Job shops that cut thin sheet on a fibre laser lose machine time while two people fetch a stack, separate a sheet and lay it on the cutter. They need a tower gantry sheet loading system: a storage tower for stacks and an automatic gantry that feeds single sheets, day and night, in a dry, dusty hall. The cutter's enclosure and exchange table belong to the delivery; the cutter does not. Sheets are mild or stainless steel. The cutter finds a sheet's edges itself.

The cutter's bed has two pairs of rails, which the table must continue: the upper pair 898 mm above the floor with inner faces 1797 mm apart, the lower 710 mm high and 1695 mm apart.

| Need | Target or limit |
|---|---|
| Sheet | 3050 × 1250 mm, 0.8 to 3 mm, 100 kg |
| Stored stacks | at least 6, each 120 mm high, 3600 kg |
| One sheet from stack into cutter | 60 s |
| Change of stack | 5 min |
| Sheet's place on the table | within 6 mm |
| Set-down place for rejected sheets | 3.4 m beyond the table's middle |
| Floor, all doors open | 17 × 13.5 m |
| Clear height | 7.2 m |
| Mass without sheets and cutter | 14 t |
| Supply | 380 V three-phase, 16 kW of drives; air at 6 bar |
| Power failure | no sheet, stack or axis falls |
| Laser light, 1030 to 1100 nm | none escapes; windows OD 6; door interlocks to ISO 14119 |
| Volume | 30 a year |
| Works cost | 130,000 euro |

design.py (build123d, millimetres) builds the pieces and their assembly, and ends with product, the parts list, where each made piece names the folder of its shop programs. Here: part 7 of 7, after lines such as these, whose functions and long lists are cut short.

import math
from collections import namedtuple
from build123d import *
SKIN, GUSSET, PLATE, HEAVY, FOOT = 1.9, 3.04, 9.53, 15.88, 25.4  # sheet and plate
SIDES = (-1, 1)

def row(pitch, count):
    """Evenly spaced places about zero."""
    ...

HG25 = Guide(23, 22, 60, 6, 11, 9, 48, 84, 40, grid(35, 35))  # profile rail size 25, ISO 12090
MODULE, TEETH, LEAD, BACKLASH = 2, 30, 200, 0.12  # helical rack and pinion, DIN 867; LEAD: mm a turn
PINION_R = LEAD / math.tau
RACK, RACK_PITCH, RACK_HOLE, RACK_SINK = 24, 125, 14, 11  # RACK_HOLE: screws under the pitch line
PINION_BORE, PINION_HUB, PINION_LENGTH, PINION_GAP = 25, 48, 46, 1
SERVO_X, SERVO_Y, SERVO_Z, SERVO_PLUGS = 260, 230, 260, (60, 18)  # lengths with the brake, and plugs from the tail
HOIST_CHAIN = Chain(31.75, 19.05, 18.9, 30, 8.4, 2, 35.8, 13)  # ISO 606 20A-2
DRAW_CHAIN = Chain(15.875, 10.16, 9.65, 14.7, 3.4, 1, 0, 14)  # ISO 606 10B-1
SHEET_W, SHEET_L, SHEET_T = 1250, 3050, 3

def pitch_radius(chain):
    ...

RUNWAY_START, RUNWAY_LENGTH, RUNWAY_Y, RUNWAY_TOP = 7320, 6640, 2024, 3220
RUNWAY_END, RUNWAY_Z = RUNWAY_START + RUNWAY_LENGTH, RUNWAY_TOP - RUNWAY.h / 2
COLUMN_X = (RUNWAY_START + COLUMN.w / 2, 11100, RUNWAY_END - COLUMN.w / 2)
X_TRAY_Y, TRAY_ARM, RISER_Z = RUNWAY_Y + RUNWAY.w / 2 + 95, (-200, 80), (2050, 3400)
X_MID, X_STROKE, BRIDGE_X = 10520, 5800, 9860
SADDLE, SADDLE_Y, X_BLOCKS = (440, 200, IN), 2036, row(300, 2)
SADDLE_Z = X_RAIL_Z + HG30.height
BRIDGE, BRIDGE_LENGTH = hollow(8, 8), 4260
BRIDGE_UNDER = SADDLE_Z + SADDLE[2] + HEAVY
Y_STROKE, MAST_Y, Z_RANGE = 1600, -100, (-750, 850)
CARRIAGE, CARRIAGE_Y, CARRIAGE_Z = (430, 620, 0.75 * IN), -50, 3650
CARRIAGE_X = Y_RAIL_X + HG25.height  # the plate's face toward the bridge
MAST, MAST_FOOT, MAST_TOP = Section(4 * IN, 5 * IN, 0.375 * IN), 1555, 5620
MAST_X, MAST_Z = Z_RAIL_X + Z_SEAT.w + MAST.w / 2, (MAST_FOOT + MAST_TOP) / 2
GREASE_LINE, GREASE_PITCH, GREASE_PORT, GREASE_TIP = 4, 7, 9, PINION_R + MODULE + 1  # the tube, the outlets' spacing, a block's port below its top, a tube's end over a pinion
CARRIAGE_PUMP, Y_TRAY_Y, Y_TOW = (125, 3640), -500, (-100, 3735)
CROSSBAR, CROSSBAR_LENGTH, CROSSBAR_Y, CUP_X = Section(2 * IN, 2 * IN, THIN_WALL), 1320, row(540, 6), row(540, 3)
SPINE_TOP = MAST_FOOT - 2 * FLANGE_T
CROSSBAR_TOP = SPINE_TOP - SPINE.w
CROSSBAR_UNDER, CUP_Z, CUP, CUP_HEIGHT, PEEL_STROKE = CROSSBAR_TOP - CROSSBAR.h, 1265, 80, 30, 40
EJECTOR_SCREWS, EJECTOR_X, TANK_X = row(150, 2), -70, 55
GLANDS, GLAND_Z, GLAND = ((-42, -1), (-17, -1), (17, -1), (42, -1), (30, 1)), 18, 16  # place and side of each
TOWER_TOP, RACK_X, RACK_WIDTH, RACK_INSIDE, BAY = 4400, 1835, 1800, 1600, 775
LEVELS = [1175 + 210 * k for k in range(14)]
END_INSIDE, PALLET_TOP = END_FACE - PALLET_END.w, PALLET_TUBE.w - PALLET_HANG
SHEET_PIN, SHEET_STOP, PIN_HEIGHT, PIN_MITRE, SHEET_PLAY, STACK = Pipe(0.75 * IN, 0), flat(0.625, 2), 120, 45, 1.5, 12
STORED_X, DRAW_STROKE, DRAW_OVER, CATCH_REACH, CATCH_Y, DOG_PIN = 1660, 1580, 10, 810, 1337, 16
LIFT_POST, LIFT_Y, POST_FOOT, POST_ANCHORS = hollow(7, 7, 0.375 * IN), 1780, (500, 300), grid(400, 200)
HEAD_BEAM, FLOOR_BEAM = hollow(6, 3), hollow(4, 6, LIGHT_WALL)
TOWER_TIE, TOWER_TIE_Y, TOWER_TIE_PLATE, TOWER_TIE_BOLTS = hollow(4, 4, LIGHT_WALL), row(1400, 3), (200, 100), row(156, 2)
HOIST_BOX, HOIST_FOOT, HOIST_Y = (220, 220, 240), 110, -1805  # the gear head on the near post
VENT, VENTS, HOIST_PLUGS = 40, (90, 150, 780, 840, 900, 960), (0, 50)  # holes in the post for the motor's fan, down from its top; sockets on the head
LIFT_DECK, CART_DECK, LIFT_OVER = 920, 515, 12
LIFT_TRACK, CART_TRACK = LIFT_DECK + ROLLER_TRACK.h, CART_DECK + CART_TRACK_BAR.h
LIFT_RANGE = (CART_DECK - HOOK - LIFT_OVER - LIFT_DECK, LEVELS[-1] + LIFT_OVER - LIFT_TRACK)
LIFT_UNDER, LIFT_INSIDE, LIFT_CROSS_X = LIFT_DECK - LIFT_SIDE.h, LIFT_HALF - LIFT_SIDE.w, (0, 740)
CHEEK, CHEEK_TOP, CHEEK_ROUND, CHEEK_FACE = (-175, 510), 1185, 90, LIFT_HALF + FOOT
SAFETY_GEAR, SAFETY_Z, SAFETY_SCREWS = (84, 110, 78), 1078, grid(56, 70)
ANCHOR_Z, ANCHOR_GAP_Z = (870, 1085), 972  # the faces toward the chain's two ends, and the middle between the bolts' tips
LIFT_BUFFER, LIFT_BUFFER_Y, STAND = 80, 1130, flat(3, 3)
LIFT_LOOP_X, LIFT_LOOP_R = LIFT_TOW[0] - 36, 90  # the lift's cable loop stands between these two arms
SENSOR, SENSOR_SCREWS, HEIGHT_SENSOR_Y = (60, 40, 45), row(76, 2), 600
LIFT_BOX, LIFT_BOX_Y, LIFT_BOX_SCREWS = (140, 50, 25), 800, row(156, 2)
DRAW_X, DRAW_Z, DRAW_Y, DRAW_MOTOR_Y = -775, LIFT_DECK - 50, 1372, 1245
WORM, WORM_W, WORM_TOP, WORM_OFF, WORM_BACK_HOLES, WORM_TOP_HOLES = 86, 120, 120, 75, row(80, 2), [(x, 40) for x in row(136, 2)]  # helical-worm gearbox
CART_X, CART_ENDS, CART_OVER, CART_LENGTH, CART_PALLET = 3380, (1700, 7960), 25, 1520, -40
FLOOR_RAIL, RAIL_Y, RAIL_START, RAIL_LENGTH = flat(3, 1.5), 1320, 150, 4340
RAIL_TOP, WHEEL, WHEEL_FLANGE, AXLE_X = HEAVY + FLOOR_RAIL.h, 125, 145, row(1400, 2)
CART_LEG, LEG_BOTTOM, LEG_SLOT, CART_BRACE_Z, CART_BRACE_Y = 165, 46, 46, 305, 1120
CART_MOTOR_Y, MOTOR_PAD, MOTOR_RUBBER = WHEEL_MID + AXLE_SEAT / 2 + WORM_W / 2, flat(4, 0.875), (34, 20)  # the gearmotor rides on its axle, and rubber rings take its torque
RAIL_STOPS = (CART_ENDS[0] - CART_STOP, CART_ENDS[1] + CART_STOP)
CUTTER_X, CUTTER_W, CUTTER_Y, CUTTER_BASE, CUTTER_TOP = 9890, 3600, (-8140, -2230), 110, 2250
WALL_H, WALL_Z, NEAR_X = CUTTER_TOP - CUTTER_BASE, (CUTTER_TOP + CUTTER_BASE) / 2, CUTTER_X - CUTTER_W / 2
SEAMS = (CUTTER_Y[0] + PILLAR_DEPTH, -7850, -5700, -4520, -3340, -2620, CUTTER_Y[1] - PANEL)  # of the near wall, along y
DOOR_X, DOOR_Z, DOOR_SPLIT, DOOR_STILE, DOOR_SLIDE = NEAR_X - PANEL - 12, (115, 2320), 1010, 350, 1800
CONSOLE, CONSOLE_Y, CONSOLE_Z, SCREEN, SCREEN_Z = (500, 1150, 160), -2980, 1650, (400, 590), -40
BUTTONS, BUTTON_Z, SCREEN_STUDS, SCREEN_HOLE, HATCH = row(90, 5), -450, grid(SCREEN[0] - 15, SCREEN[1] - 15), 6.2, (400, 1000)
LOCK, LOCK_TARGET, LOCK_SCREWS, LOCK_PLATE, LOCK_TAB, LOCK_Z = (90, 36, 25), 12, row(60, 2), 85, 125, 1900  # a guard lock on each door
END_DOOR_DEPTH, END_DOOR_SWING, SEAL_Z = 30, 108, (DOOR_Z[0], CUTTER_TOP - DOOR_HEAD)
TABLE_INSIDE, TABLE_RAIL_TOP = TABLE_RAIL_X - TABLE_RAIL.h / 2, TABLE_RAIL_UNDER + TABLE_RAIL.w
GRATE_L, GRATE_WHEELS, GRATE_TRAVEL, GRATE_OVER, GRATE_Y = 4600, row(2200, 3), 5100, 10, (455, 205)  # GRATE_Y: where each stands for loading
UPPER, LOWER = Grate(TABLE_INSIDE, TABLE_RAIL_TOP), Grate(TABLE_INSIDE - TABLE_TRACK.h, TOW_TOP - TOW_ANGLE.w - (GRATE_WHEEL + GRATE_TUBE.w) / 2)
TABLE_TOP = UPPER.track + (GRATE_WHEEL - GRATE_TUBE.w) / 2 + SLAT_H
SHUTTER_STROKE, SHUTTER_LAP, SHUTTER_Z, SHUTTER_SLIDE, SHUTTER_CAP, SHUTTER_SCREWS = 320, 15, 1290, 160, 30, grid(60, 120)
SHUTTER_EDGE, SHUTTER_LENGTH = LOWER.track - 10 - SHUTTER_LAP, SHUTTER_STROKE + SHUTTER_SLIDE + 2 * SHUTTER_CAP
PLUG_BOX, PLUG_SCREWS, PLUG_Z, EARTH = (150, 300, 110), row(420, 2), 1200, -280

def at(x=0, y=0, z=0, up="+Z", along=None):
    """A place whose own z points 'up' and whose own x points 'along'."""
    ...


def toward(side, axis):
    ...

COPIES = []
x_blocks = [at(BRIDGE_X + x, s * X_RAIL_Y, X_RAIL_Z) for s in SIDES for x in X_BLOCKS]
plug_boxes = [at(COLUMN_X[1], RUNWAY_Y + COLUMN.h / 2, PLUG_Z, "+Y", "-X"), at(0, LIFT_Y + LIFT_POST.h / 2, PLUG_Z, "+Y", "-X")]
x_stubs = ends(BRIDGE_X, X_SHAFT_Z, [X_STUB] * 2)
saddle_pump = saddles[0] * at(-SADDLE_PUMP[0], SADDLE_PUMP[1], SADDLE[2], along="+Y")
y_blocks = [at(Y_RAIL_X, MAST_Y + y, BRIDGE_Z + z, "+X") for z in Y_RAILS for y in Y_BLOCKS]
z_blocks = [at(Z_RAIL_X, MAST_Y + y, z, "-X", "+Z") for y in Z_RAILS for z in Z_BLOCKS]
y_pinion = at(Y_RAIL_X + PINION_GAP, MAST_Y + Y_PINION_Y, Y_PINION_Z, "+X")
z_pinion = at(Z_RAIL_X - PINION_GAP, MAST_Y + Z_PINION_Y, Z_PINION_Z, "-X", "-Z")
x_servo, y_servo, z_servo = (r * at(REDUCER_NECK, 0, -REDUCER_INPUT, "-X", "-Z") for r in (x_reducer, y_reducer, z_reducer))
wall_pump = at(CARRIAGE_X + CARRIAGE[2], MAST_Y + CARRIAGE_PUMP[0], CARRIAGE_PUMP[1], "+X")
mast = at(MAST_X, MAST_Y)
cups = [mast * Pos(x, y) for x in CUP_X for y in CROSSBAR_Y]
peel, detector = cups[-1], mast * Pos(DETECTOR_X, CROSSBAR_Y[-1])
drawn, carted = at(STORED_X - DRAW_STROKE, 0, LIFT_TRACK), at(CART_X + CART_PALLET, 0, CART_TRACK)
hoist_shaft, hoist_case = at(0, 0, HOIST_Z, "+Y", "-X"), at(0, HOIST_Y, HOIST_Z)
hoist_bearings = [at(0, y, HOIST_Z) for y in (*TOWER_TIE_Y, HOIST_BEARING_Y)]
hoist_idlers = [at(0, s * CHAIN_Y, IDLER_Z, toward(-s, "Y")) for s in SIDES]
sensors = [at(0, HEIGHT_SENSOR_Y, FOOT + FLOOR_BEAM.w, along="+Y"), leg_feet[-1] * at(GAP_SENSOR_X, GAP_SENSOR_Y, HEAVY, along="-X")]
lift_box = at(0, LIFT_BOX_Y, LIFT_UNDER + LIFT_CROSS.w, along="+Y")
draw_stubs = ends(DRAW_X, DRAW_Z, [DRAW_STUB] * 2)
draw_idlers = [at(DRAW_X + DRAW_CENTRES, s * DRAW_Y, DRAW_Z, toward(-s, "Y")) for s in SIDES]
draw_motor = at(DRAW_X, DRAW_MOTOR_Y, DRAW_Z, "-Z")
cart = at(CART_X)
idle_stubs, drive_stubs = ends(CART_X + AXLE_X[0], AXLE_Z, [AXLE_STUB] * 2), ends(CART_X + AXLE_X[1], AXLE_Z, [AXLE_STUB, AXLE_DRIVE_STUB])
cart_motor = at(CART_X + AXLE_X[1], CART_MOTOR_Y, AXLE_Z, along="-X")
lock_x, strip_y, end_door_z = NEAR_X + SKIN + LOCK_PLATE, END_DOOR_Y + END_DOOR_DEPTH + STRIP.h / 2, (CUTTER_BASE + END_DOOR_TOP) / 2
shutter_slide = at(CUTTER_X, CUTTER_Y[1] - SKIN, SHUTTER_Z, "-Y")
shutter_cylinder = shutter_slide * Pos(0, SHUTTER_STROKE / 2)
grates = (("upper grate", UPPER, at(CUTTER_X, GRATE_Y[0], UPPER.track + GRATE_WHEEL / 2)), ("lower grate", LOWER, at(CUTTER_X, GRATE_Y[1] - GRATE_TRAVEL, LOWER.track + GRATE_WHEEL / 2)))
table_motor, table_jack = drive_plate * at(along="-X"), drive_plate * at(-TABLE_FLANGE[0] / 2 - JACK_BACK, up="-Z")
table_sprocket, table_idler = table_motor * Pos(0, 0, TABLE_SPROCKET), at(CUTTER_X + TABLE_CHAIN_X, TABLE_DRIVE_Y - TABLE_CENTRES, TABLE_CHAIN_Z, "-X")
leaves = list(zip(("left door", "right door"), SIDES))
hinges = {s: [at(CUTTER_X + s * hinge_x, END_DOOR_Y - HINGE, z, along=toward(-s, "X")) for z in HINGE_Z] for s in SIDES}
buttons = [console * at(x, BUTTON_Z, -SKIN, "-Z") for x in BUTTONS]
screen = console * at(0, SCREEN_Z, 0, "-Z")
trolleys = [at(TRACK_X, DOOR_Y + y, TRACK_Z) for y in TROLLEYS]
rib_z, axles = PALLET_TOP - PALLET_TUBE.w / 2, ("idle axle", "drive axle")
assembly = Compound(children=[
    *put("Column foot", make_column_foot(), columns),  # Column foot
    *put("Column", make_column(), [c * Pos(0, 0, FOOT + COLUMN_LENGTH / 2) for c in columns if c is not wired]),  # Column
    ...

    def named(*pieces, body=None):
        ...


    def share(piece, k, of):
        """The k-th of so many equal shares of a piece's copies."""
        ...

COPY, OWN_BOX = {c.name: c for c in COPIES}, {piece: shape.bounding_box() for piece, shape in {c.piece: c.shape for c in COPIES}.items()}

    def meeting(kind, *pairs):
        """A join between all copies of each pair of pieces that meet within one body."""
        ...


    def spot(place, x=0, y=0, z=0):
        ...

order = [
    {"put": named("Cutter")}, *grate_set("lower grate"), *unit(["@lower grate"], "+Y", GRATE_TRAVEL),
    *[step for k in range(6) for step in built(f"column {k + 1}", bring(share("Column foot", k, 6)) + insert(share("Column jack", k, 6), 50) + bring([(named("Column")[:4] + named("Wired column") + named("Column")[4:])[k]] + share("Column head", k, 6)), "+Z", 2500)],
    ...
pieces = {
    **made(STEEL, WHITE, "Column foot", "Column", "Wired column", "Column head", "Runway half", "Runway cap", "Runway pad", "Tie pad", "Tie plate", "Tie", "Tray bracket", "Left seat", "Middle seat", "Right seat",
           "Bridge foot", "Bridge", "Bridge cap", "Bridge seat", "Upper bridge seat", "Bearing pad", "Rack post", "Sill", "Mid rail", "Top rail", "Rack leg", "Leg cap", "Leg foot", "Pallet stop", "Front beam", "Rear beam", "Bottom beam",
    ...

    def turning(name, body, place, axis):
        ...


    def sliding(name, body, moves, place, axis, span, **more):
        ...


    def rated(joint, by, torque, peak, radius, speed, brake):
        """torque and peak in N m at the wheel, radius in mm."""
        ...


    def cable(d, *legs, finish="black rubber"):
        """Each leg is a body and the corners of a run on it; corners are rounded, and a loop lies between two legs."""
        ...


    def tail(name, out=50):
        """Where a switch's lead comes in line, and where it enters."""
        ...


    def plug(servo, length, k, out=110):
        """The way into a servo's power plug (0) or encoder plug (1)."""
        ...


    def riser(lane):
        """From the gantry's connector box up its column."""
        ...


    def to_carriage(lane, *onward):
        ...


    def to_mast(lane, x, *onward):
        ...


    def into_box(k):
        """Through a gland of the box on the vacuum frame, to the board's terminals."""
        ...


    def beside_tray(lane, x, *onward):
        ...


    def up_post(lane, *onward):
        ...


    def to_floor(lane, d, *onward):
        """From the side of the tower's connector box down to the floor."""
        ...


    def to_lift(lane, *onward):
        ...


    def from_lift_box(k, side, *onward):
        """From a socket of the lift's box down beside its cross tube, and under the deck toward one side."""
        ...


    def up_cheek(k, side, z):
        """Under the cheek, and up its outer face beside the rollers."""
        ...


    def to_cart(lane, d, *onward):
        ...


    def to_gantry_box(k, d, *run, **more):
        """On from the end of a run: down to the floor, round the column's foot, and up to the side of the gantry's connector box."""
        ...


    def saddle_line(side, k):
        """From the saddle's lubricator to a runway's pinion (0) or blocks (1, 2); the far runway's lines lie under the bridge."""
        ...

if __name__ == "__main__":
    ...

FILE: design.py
    def carriage_line(side, k, y, *onward):
        """From the carriage's distributor along the plate to y: on its front (-1), or round its edge and on its back (1)."""
        start, edge, back = spot(wall_pump, 17 * side, GREASE_PITCH * k - 56, GREASE_PORT), MAST_Y + CARRIAGE_Y + CARRIAGE[0] / 2 + 20, CARRIAGE_X - GREASE_PORT
        x, _, z = start
        way = [(x, y, z)] if side < 0 else [(x, edge, z), (back, edge, z), (back, y, z)]
        return cable(GREASE_LINE, ("carriage", start, *way, *onward), finish=HOSE)

    def block_port(place, end, out=0):
        """The grease port in an end of a size 25 block."""
        return spot(place, end * (HG25.block_l / 2 + out), 0, HG25.height - GREASE_PORT)

    def cup_hose(k):
        start = spot(ejector, -30, row(13, 9)[k % 9], 22 + 24 * (k // 9))
        lifted = cups[k] is peel
        (x, y, _), lane, z = cups[k].position, MAST_X - 190 - 7 * (k % 9), start[2] + 20 + 40 * lifted
        way = ("mast", start, (lane, start[1], start[2]), (lane, y, z), (x - 60 * lifted, y, z))
        if lifted:
            return cable(6, way, ("peel", (x, y, z - 40), (x, y, CROSSBAR_TOP + PEEL_STROKE + 55)), finish=HOSE)
        return cable(6, (*way, (x, y, CROSSBAR_TOP + 45)), finish=HOSE)

    HOSE, bridge_top, tow_top, post_side = "light grey plastic", BRIDGE_UNDER + BRIDGE.w + 16, Y_TOW[1] + 22, LIFT_Y + LIFT_POST.h / 2 + 24
    x_switches, rail_switches, y_switches, z_switches, draw_switches = (share("Overtravel switch", k, 5) for k in range(5))
    ejector = COPY["Ejector-1"].place
    over_plate, under_lift, deck_top = CARRIAGE_Z + CARRIAGE[1] / 2 + 60, LIFT_UNDER - 30, SPINE_TOP + 110
    cables = []
    for k, (d, lane) in enumerate(((12, 60), (8, 49))):  # X servo
        turn, end = plug(x_servo, SERVO_X, k)
        cables += [cable(d, *beside_tray(lane, 84 + 11 * k, (BRIDGE_X + 84 + 11 * k, turn[1], bridge_top), (turn[0], turn[1], bridge_top), turn, end))]
    for k, (d, lane) in enumerate(((12, -38), (8, -27))):  # Y servo
        turn, end = plug(y_servo, SERVO_Y, k)
        x, y = BRIDGE_X - 110 - 14 * k, MAST_Y + 20
        cables += [cable(d, *to_carriage(lane, (BRIDGE_X + lane, y, tow_top), (x, y, tow_top + 80), (x, turn[1], over_plate + 14 * k), (turn[0] - 30 * k, turn[1], over_plate + 14 * k), (turn[0] - 30 * k, *turn[1:]), end))]
    for k, (d, lane) in enumerate(((14, -62), (8, -50))):  # Z servo
        turn, end = plug(z_servo, SERVO_Z, k, 130)
        cables += [cable(d, *to_carriage(lane, (BRIDGE_X + lane, turn[1] - 100, tow_top), (turn[0], turn[1], tow_top), turn, end))]
    cables += [cable(5, *to_carriage(4, (BRIDGE_X + 4, MAST_Y + 260, tow_top), *[spot(wall_pump, x, y, 25) for x, y in ((135, tow_top - CARRIAGE_PUMP[1]), (135, -40), (17, -40))])),
               cable(5, *beside_tray(38, -84, (BRIDGE_X - 84, -RUNWAY_Y, bridge_top), *[spot(saddle_pump, 0, -y, z) for y, z in ((70, bridge_top - SADDLE_Z - SADDLE[2]), (70, 25), (18, 25))])),
               cable(10, *to_mast(-16, -5, (MAST_X + GLANDS[1][0], MAST_Y + 230, MAST_FOOT + 90), *into_box(1))),
               cable(10, *to_mast(-5, 10, (MAST_X - 10, MAST_Y + 170, deck_top), (MAST_X - 150, MAST_Y + 170, deck_top), (MAST_X - 150, MAST_Y - 170, deck_top), spot(ejector, -15, 160, 40), spot(ejector, -15, 63, 40)), finish=HOSE),
               cable(8, ("mast", spot(ejector, 15, 63, 40), spot(ejector, 15, 190, 60), (MAST_X - 130, MAST_Y - 150, deck_top), (MAST_X - 130, MAST_Y + 200, deck_top), *into_box(0))),
               cable(5, ("mast", spot(detector, z=CROSSBAR_TOP + 40), spot(detector, z=deck_top), spot(detector, y=-250, z=deck_top), *into_box(4))),
               cable(10, ("mast", spot(ejector, 30, 0, 56), spot(ejector, TANK_X - EJECTOR_X - 55, 0, 60)), finish=HOSE), *map(cup_hose, range(len(cups)))]
    for k, z in enumerate((8, PEEL_STROKE + 34)):  # peel cylinder
        start = spot(ejector, 10 - 20 * k, -63, 45)
        cables += [cable(6, ("mast", start, spot(ejector, 10 - 20 * k, -160, 60), *[(MAST_X + 200 + 8 * k, y, SPINE_TOP + 50) for y in (start[1] - 130, MAST_Y + CROSSBAR_Y[-1] - 100)],
                             spot(peel, 0, -100, CROSSBAR_TOP + z + 40), spot(peel, 0, -60, CROSSBAR_TOP + z), spot(peel, 0, -20, CROSSBAR_TOP + z)), finish=HOSE)]
    for k in range(2):  # switches
        turn, end = tail(x_switches[k])
        cables += [cable(5, ("frame", *riser(14 + 7 * k), (COLUMN_X[1] + 260 * SIDES[k], X_TRAY_Y - 88, RISER_Z[0] + 700), (COLUMN_X[1] + 300 * SIDES[k], X_TRAY_Y - 90, RUNWAY_Z),
                             (turn[0], X_TRAY_Y - 90, RUNWAY_Z), (turn[0], X_TRAY_Y - 90, turn[2]), turn, end))]
        turn, end = tail(y_switches[k])
        cables += [cable(5, *beside_tray(26 + 6 * k, 106 + 6 * k, (BRIDGE_X + 106 + 6 * k, turn[1], bridge_top), (turn[0], turn[1], bridge_top), turn, end))]
        turn, end = tail(z_switches[k])
        x, side = MAST_X + 25 + 7 * k, MAST_Y + MAST.h / 2 + 5
        cables += [cable(5, ("mast", end, turn, (turn[0], side, turn[2]), (x, side, turn[2]), (x, side, MAST_FOOT + 90), (MAST_X + GLANDS[2 + k][0], MAST_Y + 230, MAST_FOOT + 90), *into_box(2 + k)))]
        side, (turn, end) = SIDES[k], tail(draw_switches[k])
        cables += [from_lift_box(0, side, (60, turn[1], under_lift), (turn[0], turn[1], under_lift), turn, end)]
        end = (SAFETY_GEAR[0] / 2 - 10, side * (CHEEK_FACE + 22), SAFETY_Z - SAFETY_GEAR[1] / 2)
        cables += [from_lift_box(1, side, *up_cheek(1, side, ANCHOR_GAP_Z), (*end[:2], ANCHOR_GAP_Z), end)]
        turn, end = tail(named("Lift switch", body="lift")[k], 32)
        *way, top = up_cheek(2, side, turn[2])
        cables += [from_lift_box(2, side, *way, top, (top[0], *turn[1:]), turn, end)]
        turn, end = tail(named("Dog switch")[k])
        cables += [from_lift_box(3, side, (450, side * LIFT_BUFFER_Y, under_lift), (550, turn[1], under_lift), (*turn[:2], under_lift), end)]
        turn, end = tail(rail_switches[k], 30)
        cables += [cable(5, to_floor(7 * k, 5, *[(RAIL_STOPS[0] + 2900, post_side + 7, 3.5), (RAIL_STOPS[0] + 2900, RAIL_Y + 220, 3.5)] * k, (turn[0] - 220 * (1 - k), RAIL_Y + 220, 3.5), (turn[0] - 220 * (1 - k), RAIL_Y + 130, turn[2]),
                                     (turn[0] - 220 * (1 - k), *turn[1:]), end))]
    end = spot(lift_box, LIFT_BOX[0] / 2, 0, 12)
    cables += [cable(10, *to_lift(18, (LIFT_LOOP_X + 18, DRAW_MOTOR_Y - 260, end[2]), (0, DRAW_MOTOR_Y - 260, end[2]), end))]
    x, y, z = spot(sensors[0], SENSOR[0] / 2, 0, 20)  # range sensors
    cables += [cable(5, to_floor(-14, 5, (330, y + 100, 3.5), (FLOOR_BEAM.h / 2 + 20, y + 100, 3.5), (FLOOR_BEAM.h / 2 + 20, y + 100, z), (x, y + 100, z), (x, y, z)))]
    x, y, z = spot(sensors[1], SENSOR[0] / 2, 0, 20)
    cables += [cable(5, to_floor(14, 5, (x - 280, post_side + 14, 9), (x - 280, y, z), (x, y, z)))]
    turn, end = tail("Lift switch-1", 90)
    cables += [cable(5, ("frame", (PLUG_BOX[0] / 2, turn[1], PLUG_Z - 130), (turn[0], turn[1], PLUG_Z - 130), turn, end))]
    turn, end = tail("Lift switch-2", 140)
    cables += [cable(5, up_post(55, (55, turn[1], turn[2] + 120), (turn[0], turn[1], turn[2] + 120), turn, end))]
    for k, (d, lane) in enumerate(((18, 20), (8, -5))):  # hoist motor and its encoder
        x, y, z = spot(hoist_case, HOIST_BOX[0] / 2 - 0.5, HOIST_PLUGS[k], -HOIST_FOOT / 2)
        cables += [cable(d, up_post(lane, (lane, post_side + 60, TOWER_TOP + 12), (x + 150 + lane, post_side + 60, TOWER_TOP + 12), (x + 150 + lane, TOWER_TIE_Y[0] - 100, TOWER_TOP + 12), (x + 150 + lane, y, z), (x, y, z)))]
    for k, (d, lane) in enumerate(((12, -12), (8, 2))):  # extractor and cart motors with their encoders
        turn, end = (spot(draw_motor, WORM + 80 + 40 * k, y, WORM_OFF) for y in (250 - lane, 109.5))
        cables += [cable(d, *to_lift(lane, (turn[0] + 200, turn[1], under_lift), turn, end))]
        turn, end = (spot(cart_motor, WORM + 80 + 40 * k, y, WORM_OFF) for y in (CART_MOTOR_Y - CART_BRACE_Y + 20 - lane, 109.5))
        cables += [cable(d, *to_cart(lane, d, turn, end))]
    for k, start in enumerate((spot(buttons[0], z=-28), spot(screen, z=-50))):  # console, to the sockets under the gantry's box
        x, y = NEAR_X + 505 + 12 * k, RUNWAY_Y + 400 + 12 * k
        cables += [cable(8, ("frame", start, (x, *start[1:]), (x, start[1], 5), (x, y, 5), (COLUMN_X[1] - 48 * k, y, 5), *[spot(plug_boxes[0], 48 * k, -PLUG_BOX[1] / 2 - drop, 65) for drop in (950, 45)]))]
    for k, d in enumerate((12, 8)):  # exchange table: motor, encoder and switches
        cables += [to_gantry_box(k, d, *[spot(table_motor, x, 195, -56 - 40 * k) for x in (109.5, 170)])]
        turn, end = tail(f"Grate switch-{k + 1}", 30)
        inboard = CUTTER_X + TABLE_INSIDE - 22 - 60 * k
        cables += [to_gantry_box(2 + k, 5, end, *[[(turn[0], turn[1] + 70, turn[2]), (inboard, turn[1] + 70, turn[2]), (inboard, turn[1] + 70, LOWER.track + 30), (inboard - 60, turn[1] + 70, LOWER.track + 30)], [turn, (inboard, *turn[1:])]][k])]
    for k, (d, finish) in enumerate(((5, "black rubber"), (6, HOSE))):  # shutter
        x, y, z = spot(shutter_cylinder, -26, (SHUTTER_LENGTH - SHUTTER_CAP) / 2, 16 + 16 * k)
        cables += [to_gantry_box(4 + k, d, (x, y, z), (x - 200, y, z), (x - 300, y - 70, z), (NEAR_X + 545 + 10 * k, y - 70, z), finish=finish)]
    left, right, slider = (COPY[name].place for name in named("Guard lock"))  # the three guard locks, in series
    cables += [cable(6, ("frame", spot(right, -LOCK[0] / 2, 0, 12), spot(right, -150, 0, 12), spot(right, -250, 0, -60), spot(left, 250, 0, -60), spot(left, 150, 0, 12), spot(left, LOCK[0] / 2, 0, 12))),
               cable(6, ("frame", spot(left, -LOCK[0] / 2, 0, 12), spot(left, -150, 0, 12), spot(left, -250, 0, -60), spot(slider, 145, 0, -90), spot(slider, 145, 0, 12), spot(slider, LOCK[0] / 2, 0, 12))),
               to_gantry_box(6, 6, spot(slider, -LOCK[0] / 2, 0, 12), spot(slider, -260, 0, 12), (lock_x, SEAMS[-1] - 120, LOCK_Z + 260), (NEAR_X + 570, SEAMS[-1] - 120, LOCK_Z + 260))]
    cables += [cable(4, ("frame", spot(b, z=-28), spot(b, z=-90), spot(b, 0, BUTTON_Z - SCREEN_Z + 250, -90), spot(b, 0, BUTTON_Z - SCREEN_Z + 250, -50 - SKIN))) for b in buttons[1:]]
    cables += [cable(6, ("frame", spot(box, 70, -PLUG_BOX[1] / 2, 15), spot(box, 70, EARTH, 4), spot(box, 25, EARTH, 4)), finish="green plastic") for box in plug_boxes]  # earth
    cables += [saddle_line(side, k) for side in SIDES for k in range(3)]  # grease lines
    for k, place, end in ((0, z_blocks[2], 1), (1, z_blocks[0], 1), (3, z_blocks[1], -1), (4, z_blocks[3], -1)):
        cables += [carriage_line(-1, k, place.position.Y, block_port(place, end))]
    for k, (place, end, out) in enumerate(((y_blocks[3], -1, 25), (y_blocks[1], -1, 40), (y_blocks[0], 1, 40), (y_blocks[2], 1, 25))):
        turn = block_port(place, end, out)
        cables += [carriage_line(1, k, turn[1], turn, block_port(place, end))]
    turn = spot(y_pinion, -60, 0, HG25.height - PINION_GAP - GREASE_PORT)
    cables += [carriage_line(-1, 2, z_pinion.position.Y, spot(z_pinion, GREASE_TIP, 0, RACK / 2)), carriage_line(1, 4, turn[1], turn, spot(y_pinion, -GREASE_TIP, 0, RACK / 2))]

    x_range = (X_MID - X_STROKE / 2 - BRIDGE_X, X_MID + X_STROKE / 2 - BRIDGE_X)
    y_range = (-Y_STROKE / 2 - MAST_Y, Y_STROKE / 2 - MAST_Y)
    cart_range, draw_range = (CART_ENDS[0] - CART_OVER - CART_X, CART_ENDS[1] + CART_OVER - CART_X), (-DRAW_OVER, DRAW_STROKE + DRAW_OVER)
    table_range, grate_buffers = (-GRATE_OVER, GRATE_TRAVEL + GRATE_OVER), (["Grate wheel-6", "End buffer-3"], ["Grate wheel-12", "End buffer-4"])
    free_shelf, feed = LEVELS[5] - LIFT_TRACK, LEAD / 360
    hoist_feed, draw_feed, cart_feed = (math.radians(r) for r in (pitch_radius(HOIST_CHAIN), pitch_radius(DRAW_CHAIN), WHEEL / 2))
    pick = {"x": CART_ENDS[1] + CART_PALLET - MAST_X, "y": -MAST_Y}

    product = {
        "name": "Tower gantry sheet loading system",
        "yearly": 30,
        "pieces": pieces,
        # A pallet counts with what carries it: the stored ones with the frame, one with the dogs
        "bodies": {body: [c.name for c in COPIES if c.body == body] for body in dict.fromkeys(c.body for c in COPIES)},
        # MIG fillet welds; panels are stitch-welded on their flanges, the mast's flange is TIG-welded. Set screws, cam followers and all screws that travel get thread locker.
        "joins": meeting("weld", ("Column foot", "Column"), ("Column foot", "Wired column"), ("Column head", "Column"), ("Column head", "Wired column"), ("Runway half", "Runway half"),
                         *[("Runway half", p) for p in ("Runway cap", "Runway pad", "Tie pad", "Left seat", "Middle seat", "Right seat", "Tray bracket")], ("Tie", "Tie plate"),
                         *[("Bridge", p) for p in ("Bridge cap", "Bridge foot", "Bridge seat", "Upper bridge seat", "Bearing pad")], ("Bridge cap", "Bridge arm"), ("Bridge shaft", "Bridge stub"), ("Mast", "Mast flange"), ("Mast", "Mast seat"),
                         *[("Rack post", p) for p in ("Sill", "Mid rail", "Top rail", "Rack leg", "Lifting lug", "Runner", "Near runner")], ("Rack leg", "Leg cap"), ("Rack leg", "Leg foot"),
                         *[("Beam plate", p) for p in ("Front beam", "Rear beam", "Bottom beam")], ("Pallet end", "Pallet rib"), ("Pallet end", "Pallet side"), ("Pallet side", "Catch"), ("Pallet side", "Sheet pin"), ("Pallet end", "Sheet stop"),
                         *[(track, "Pallet stop") for track in ("Runner", "Near runner", "Cart track")], ("Cart runner", "Cart track"), ("Tower rail", "Gantry rail"),
                         *[(post, p) for post in ("Near lift post", "Far lift post") for p in ("Post foot", "Idler pad", "Head beam", "Floor beam", "Hoist base", "Post cap", "Wear strip", "Guide blade")],
                         ("Far lift post", "Bridge arm"), ("Head beam", "Bearing stool"), ("Head beam", "Buffer pad"), ("Floor beam", "Buffer stand"), ("Tower tie", "Tower tie plate"),
                         *[(side, p) for side in ("Near lift side", "Far lift side") for p in ("Lift back", "Lift cross", "Lift cheek", "Lift track", "Near dog bed", "Dog bed", "Nut plate", "Side cap")],
                         ("Lift back", "Back guard"), ("Back guard", "Side guide"),
                         *[(bed, p) for bed in ("Near dog bed", "Dog bed") for p in ("Lift back", "Idler bracket", "Dog stop")], ("Idler bracket", "Jack lug"), ("Lift cross", "Idler bracket"), ("Lift cross", "Dock pin"),
                         *[("Lift cheek", p) for p in ("Pad arm", "Chain anchor", "Slack tab", "Side guide")], ("Dog", "Dog pin"), *[("Dog slide", p) for p in ("Dog", "Dog cheek", "Dog lug")],
                         ("Extractor shaft", "Extractor stub"), ("Tower rail", "Sole plate"), ("Gantry rail", "Sole plate"), *[("Cart beam", p) for p in ("Cart runner", "Cart track", "Leg head")],
                         *[("Cart leg", p) for p in ("Leg head", "Leg web", "Cart brace", "Motor pad")], ("Cart brace", "Cart strut"), ("Dock eye", "Cart brace"), ("Dock eye", "Cart strut"), ("Axle", "Axle stub"), ("Axle", "Axle drive stub"),
                         *[("Base side", p) for p in ("Leveller pad", "Door guide", "Jamb panel", "Skirt", "Console panel", "Corner panel", "Rear panel")],
                         *[("Wall plate", p) for p in ("Jamb panel", "Door head", "Side panel", "Console panel", "Corner panel", "Rear panel")],
                         *[(bar, p) for bar in ("Base end", "Roof bar") for p in ("Cleat", "Pillar", "Header", "Mouth panel", "Lintel")],
                         *[("Pillar", p) for p in ("Header", "Hinge pin", "Pillar rib", "Corner trim", "Jamb strip")], *[("Header", p) for p in ("Magnet plate", "Lock plate", "Head strip")],
                         ("Mouth plate", "Mouth panel"), ("Mouth plate", "Lintel"), ("Jamb panel", "Lock plate"), ("Side panel", "Seal strip"), ("Door stile", "Lock tab"), ("End door", "Jamb strip"),
                         ("Mouth panel", "Lintel"), ("Door head", "Jamb panel"), ("Door head", "Side panel"), ("Skirt", "Side panel"), ("Side panel", "Console panel"), ("Console panel", "Console"),
                         ("Track bar", "Door head"), ("Track bar", "Side panel"), ("Door lower", "Door upper"), ("Door lower", "Door stile"), ("Door upper", "Door stile"), ("Door upper", "Door cap"), ("Door lower", "Handrail"), ("Door lower", "Door keel"), ("Door stile", "Door keel"),
                         ("Hinge socket", "End door"), ("End door", "Pull"), *[("Table leg", p) for p in ("Table foot", "Table cross", "Table rail")], ("Table rail", "Table side"), ("Table rail", "Table end"),
                         *[("Table track", p) for p in ("Table leg", "Table cross", "Drive plate", "Grate stop")], ("Drive plate", "Jack lug"), ("Table side", "Table bracket"),
                         *[("Table rail", p) for p in ("Upper chain guide", "Lower chain guide", "Table idler pad", "Grate stop")],
                         *[("Grate side", p) for p in ("Grate sleeve", "Grate end", "Lower grate end", "Grate cap", "Slat holder", "Tow angle", "Tow cheek")], ("Tow angle", "Tow cheek"))
        + meeting("crimp", *[("Beam nut", p) for p in ("Rack post", "Front beam", "Rear beam", "Bottom beam", "Head beam")], ("Rivet nut", "Spine"), ("Rivet nut", "Console panel"))
        + meeting("press", ("Flange dowel", "Hub plate"), ("Chain pin", "Dog cheek"), ("Chain pin", "Tow cheek"), ("Back plug", "Lift back"), ("Mast plug", "Mast"), ("Spine plug", "Spine"), ("Crossbar insert", "Crossbar"), ("Crossbar insert", "Peel crossbar"),
                  ("Lift plug", "Near lift side"), ("Lift plug", "Far lift side"), ("Beam plug", "Cart beam"), ("Handrail plug", "Handrail"))
        + meeting("glue", ("Door seal", "Jamb panel"), ("Door seal", "Seal strip"))
        + meeting("rests", ("Pallet roller", "Runner"), ("Pallet roller", "Near runner"), ("Stack", "Pallet rib"), ("Bright stack", "Pallet rib"), ("Bright stack", "Cart runner"), ("Slat", "Slat holder"), ("Lower slat", "Slat holder")),
        # Only the pallet lifts off the extractor: the dogs stay on their rails
        # The controller keeps the lowered frame clear of table and columns, and holds the lift while a dog is forward, but for the hooking stroke.
        "joints": [
            sliding("x", "frame", "bridge", x_blocks[0], "+X", x_range), turning("x shaft", "bridge", x_stubs[0], "+Y"), turning("x rotor", "bridge", x_servo, "+X"),
            sliding("y", "bridge", "carriage", y_blocks[0], "+Y", y_range), turning("y pinion", "carriage", y_pinion, "-X"), turning("y rotor", "carriage", y_servo, "+Z"),
            sliding("z", "carriage", "mast", z_blocks[0], "+Z", Z_RANGE, after={"x": x_range[0]}), turning("z pinion", "carriage", z_pinion, "+X"), turning("z rotor", "carriage", z_servo, "+Y"),
            sliding("peel", "mast", "peel", peel * Pos(0, 0, CROSSBAR_TOP), "+Z", (0, PEEL_STROKE)),
            sliding("lift", "frame", "lift", at(0, 0, LIFT_DECK), "+Z", LIFT_RANGE), turning("hoist", "frame", hoist_bearings[1], "-Y"),
            turning("near hoist idler", "frame", hoist_idlers[0], "-Y"), turning("far hoist idler", "frame", hoist_idlers[1], "-Y"),
            sliding("extractor", "lift", "pallet", drawn, "+X", draw_range, after={"lift": free_shelf}, lifts_off=True), turning("extractor shaft", "lift", draw_stubs[0], "+Y"),
            turning("near extractor idler", "lift", draw_idlers[0], "+Y"), turning("far extractor idler", "lift", draw_idlers[1], "+Y"),
            sliding("cart", "frame", "cart", cart * Pos(0, 0, RAIL_TOP), "+X", cart_range, lifts_off=True), turning("idle axle", "cart", idle_stubs[0], "+Y"), turning("drive axle", "cart", drive_stubs[0], "+Y"),
            sliding("shutter", "frame", "shutter", shutter_slide, "+Z", (0, SHUTTER_STROKE)), turning("table shaft", "frame", table_motor, "+X"), turning("table idler", "frame", table_idler, "+X"),
            *[sliding(body, "frame", body, place, way, table_range, after={"shutter": SHUTTER_STROKE}, lifts_off=True) for (body, _, place), way in zip(grates, ("-Y", "+Y"))],
            sliding("door", "frame", "door", trolleys[0], "+Y", (0, DOOR_SLIDE)),
            # The left end door carries the strip behind the gap, and opens second. Open, an end door swings free; shut, its magnet holds it
            *[{**turning(leaf, "frame", hinges[s][0], toward(s, "Z")), "range": [0, END_DOOR_SWING], "holds_by": "hand", "after": {"right door": END_DOOR_SWING} if s < 0 else {}} for leaf, s in leaves]],
        "stops": [{"joint": joint, "at": value, "between": pair} for joint, span, pairs in (
            ("x", x_range, (["Saddle-1", "Buffer-1"], ["Saddle-1", "Buffer-2"])), ("cart", cart_range, (["Leg web-1", "Buffer-5"], ["Leg web-6", "Buffer-6"])),
            ("y", y_range, (["Carriage plate-1", "Buffer-9"], ["Carriage plate-1", "Buffer-10"])), ("z", Z_RANGE, (["Carriage plate-1", "Buffer-12"], ["Carriage plate-1", "Buffer-11"])),
            ("peel", (0, PEEL_STROKE), [["Peel rod-1", "Peel cylinder-1"]] * 2), ("lift", LIFT_RANGE, (["Lift cross-1", "Lift buffer-1"], ["Lift cheek-1", "Lift buffer-3"])),
            ("shutter", (0, SHUTTER_STROKE), [["Shutter slide-1", "Shutter cylinder-1"]] * 2), ("upper grate", table_range, grate_buffers), ("lower grate", table_range, grate_buffers),
            ("extractor", draw_range, (["Dog-1", "Buffer-13"], ["Dog lug-1", "End buffer-1"])), ("door", (0, DOOR_SLIDE), (["Trolley-1", "Door track-1"], ["Trolley-2", "Door track-1"]))) for value, pair in zip(span, pairs)],
        "couples": [
            {"follows": "x shaft", "drive": "x", "ratio": 1 / feed, "between": ["Pinion-1", "X rack-1"]},
            {"follows": "x rotor", "drive": "x shaft", "ratio": 10, "between": ["X input-1", "X output-1"], "unit": True},
            {"follows": "y pinion", "drive": "y", "ratio": 1 / feed, "between": ["Pinion-3", "Y rack-1"]},
            {"follows": "y rotor", "drive": "y pinion", "ratio": 10, "between": ["Y input-1", "Y output-1"], "unit": True},
            {"follows": "z pinion", "drive": "z", "ratio": 1 / feed, "between": ["Pinion-4", "Z rack-1"]},
            {"follows": "z rotor", "drive": "z pinion", "ratio": 20, "between": ["Z input-1", "Z output-1"], "unit": True},
            {"follows": "hoist", "drive": "lift", "ratio": 1 / hoist_feed, "between": ["Hoist sprocket-1", "Anchor bolt-2"], "belt": "Hoist chain-1"},
            *[{"follows": f"{side} hoist idler", "drive": "hoist", "between": [f"Hoist idler-{k}", f"Hoist sprocket-{k}"], "belt": f"Hoist chain-{k}"} for k, side in ((1, "near"), (2, "far"))],
            {"follows": "extractor shaft", "drive": "extractor", "ratio": 1 / draw_feed, "between": ["Extractor sprocket-1", "Chain pin-1"], "belt": "Extractor chain-1"},
            *[{"follows": f"{side} extractor idler", "drive": "extractor shaft", "between": [f"Extractor idler-{k}", f"Extractor sprocket-{k}"], "belt": f"Extractor chain-{k}"} for k, side in ((1, "near"), (2, "far"))],
            {"follows": "table shaft", "drive": "upper grate", "ratio": 1 / draw_feed, "between": ["Table sprocket-1", "Chain pin-5"], "belt": "Table chain-1"},
            {"follows": "table idler", "drive": "table shaft", "between": ["Table idler-1", "Table sprocket-1"], "belt": "Table chain-1"},
            {"follows": "lower grate", "drive": "table shaft", "ratio": draw_feed, "between": ["Chain pin-7", "Table sprocket-1"], "belt": "Table chain-1"},
            *[{"follows": name, "drive": "cart", "ratio": 1 / cart_feed, "between": [named("Wheel", body=name)[0], "Tower rail-1"], "friction": True} for name in axles]],
        "drives": [
            rated("x", ["X servo-1", "X rotor-1"], 60, 180, PINION_R, 1000, True), rated("y", ["Y servo-1", "Y rotor-1"], 45, 135, PINION_R, 1000, True), rated("z", ["Z servo-1", "Z rotor-1"], 119, 300, PINION_R, 500, True),
            {"joint": "peel", "by": ["Peel cylinder-1", "Peel rod-1"], "rated": 350, "peak": 390, "speed": 100, "brake": False},
            {"joint": "shutter", "by": ["Shutter cylinder-1", "Shutter slide-1"], "rated": 420, "peak": 480, "speed": 300, "brake": False},
            rated("upper grate", ["Table gearmotor-1", "Table output-1"], 70, 110, pitch_radius(DRAW_CHAIN), 344, True),
            rated("lift", ["Hoist gearmotor-1", "Hoist output-1"], 3200, 4500, pitch_radius(HOIST_CHAIN), 129, True),
            rated("extractor", ["Extractor gearmotor-1", "Extractor output-1"], 270, 400, pitch_radius(DRAW_CHAIN), 130, True), rated("cart", ["Cart gearmotor-1", "Cart output-1"], 230, 340, WHEEL / 2, 196, True)],
        "tools": [{"on": "Hub plate-1", "at": spot(mast, z=CUP_Z), "payload_kg": 100}, {"on": named("Pallet rib", body="pallet")[2], "at": spot(drawn, z=PALLET_TOP), "payload_kg": 3600}, {"on": "Cart track-1", "at": spot(carted), "payload_kg": 3830}],

        # The cabinet with PLC, drives and safety relay stands apart; its cables plug into the two connector boxes.
        # Rails: 380 V three-phase, 32 A, from the cabinet's main switch, with a breaker for each drive; 24 V, 10 A, from its supply; air at 6 bar, 200 l/min.
        # Gantry box: X, Y and Z servo, each from its own servo drive (6 A, 18 A peak) by a 4 x 2.5 cable and an 8 mm encoder cable;
        #   each motor cable has two more cores for the brake (24 V, 1 A, from the drive's brake relay). X and Y switches go to PLC inputs, both lubricators
        #   to 0.5 A outputs. A 12 x 0.5 cable feeds the valve board (24 V, 0.5 A), which serves vacuum, blow-off and peel valve, vacuum switch,
        #   double-sheet detector and both Z switches. A 10 mm hose brings air to the ejector. Screen and buttons come by a bus cable with 24 V.
        #   The exchange table (inverter, 2 A, 4 x 1.5 with two brake cores, 8 mm encoder cable) has its two switches on PLC inputs. The shutter has a 6 mm hose
        #   and an 8 x 0.25 cable for its valve (0.5 A output) and end sensors; the three guard locks lie in series on an 8 x 0.5 cable (24 V, 0.8 A).
        # Tower box: hoist (servo drive with braking resistor, 16 A, 4 x 4), extractor (inverter, 4 A, 4 x 1.5) and cart (inverter, 3 A, 4 x 1.5), each cable with two brake cores
        #   from a contactor, and an 8 mm encoder cable. Lift and cart switches and both range sensors go to PLC inputs. A 12 x 0.75 cable feeds the lift's box,
        #   which serves the extractor's four switches, both slack-chain switches and the magnets of both safety gears (24 V, 1 A, from a safe output).
        # The three stop buttons lie in series, in two channels, on the safety relay: the seven drives ramp down, then it takes their torque off and lets the brakes close.
        # The site's fence and light curtains, which are not drawn, lie in the same two channels
        # The guard locks have two channels of their own: an open door takes away the laser's release and stops the cutter's axes and the exchange table, and the doors
        #   stay locked until these stand still. The laser is released only with the shutter down, the exchange table only with the shutter up.
        # A slack chain, a deck that sinks faster than the hoist turns, or a power cut stops the hoist and drops both safety gears onto their blades; so does the service key.
        # One range sensor reads the deck's true height, which is held within 3 of a shelf; the other looks down the gap before the rack, and blocks the hoist while a pallet is in it.
        # An X, Y or Z switch trips 250 before its buffer: beyond that the axis must be slowing down, or its brake closes, which stops it from full speed within 150.
        #   Cart, dogs and grates creep the last 80. Every working position lies 10 or more short of a buffer, and the lift's switches cut it 6 before its own.
        # Each connector box earths its frame at a lug; bridge, carriage, lift and cart are earthed through their motors' cables.
        # The five moving loops run in drag chains, of which only the cables are drawn
        "cables": cables,
        "order": order,
        "show": [
            {"move": {"lift": free_shelf, "cart": CART_ENDS[1] - CART_X, "x": 1500, "z": 500}, "seconds": 1.2},
            {"move": {"extractor": DRAW_STROKE, **pick, "z": 0}, "seconds": 1},
            {"move": {"z": CART_DECK + STACK - CUP_Z}, "seconds": 0.5},
            {"move": {"peel": PEEL_STROKE}, "seconds": 0.2},
            {"move": {"z": 300, "peel": 0, "extractor": 0}, "seconds": 0.8},
            {"move": {"x": CUTTER_X - MAST_X, "y": GRATE_Y[0] - MAST_Y, "lift": LEVELS[-1] - LIFT_TRACK}, "seconds": 0.9},
            {"move": {"z": TABLE_TOP + SHEET_T - CUP_Z}, "seconds": 0.4},
            {"move": {"z": 200, "shutter": SHUTTER_STROKE}, "seconds": 0.4},
            {"move": {"upper grate": GRATE_TRAVEL}, "seconds": 1.2}],
        # Hub plate and mast flange are screwed together for reaming their dowel holes.
        "tolerances": {"together": [["Hub plate", "Mast flange"]]},
        "stands": False,
        # The levelling feet and the cutter only stand on the floor
        "mounted": named("Column foot", "Post foot", "Leg foot", "Sole plate", "Column anchor", "Leg anchor", "Rail anchor", "Trough anchor", "Leveller", "Cutter") + named("Runway tray")[1:],
        "spec": {"grams": 11000000, "volts": 380, "watts": 16000},
    }
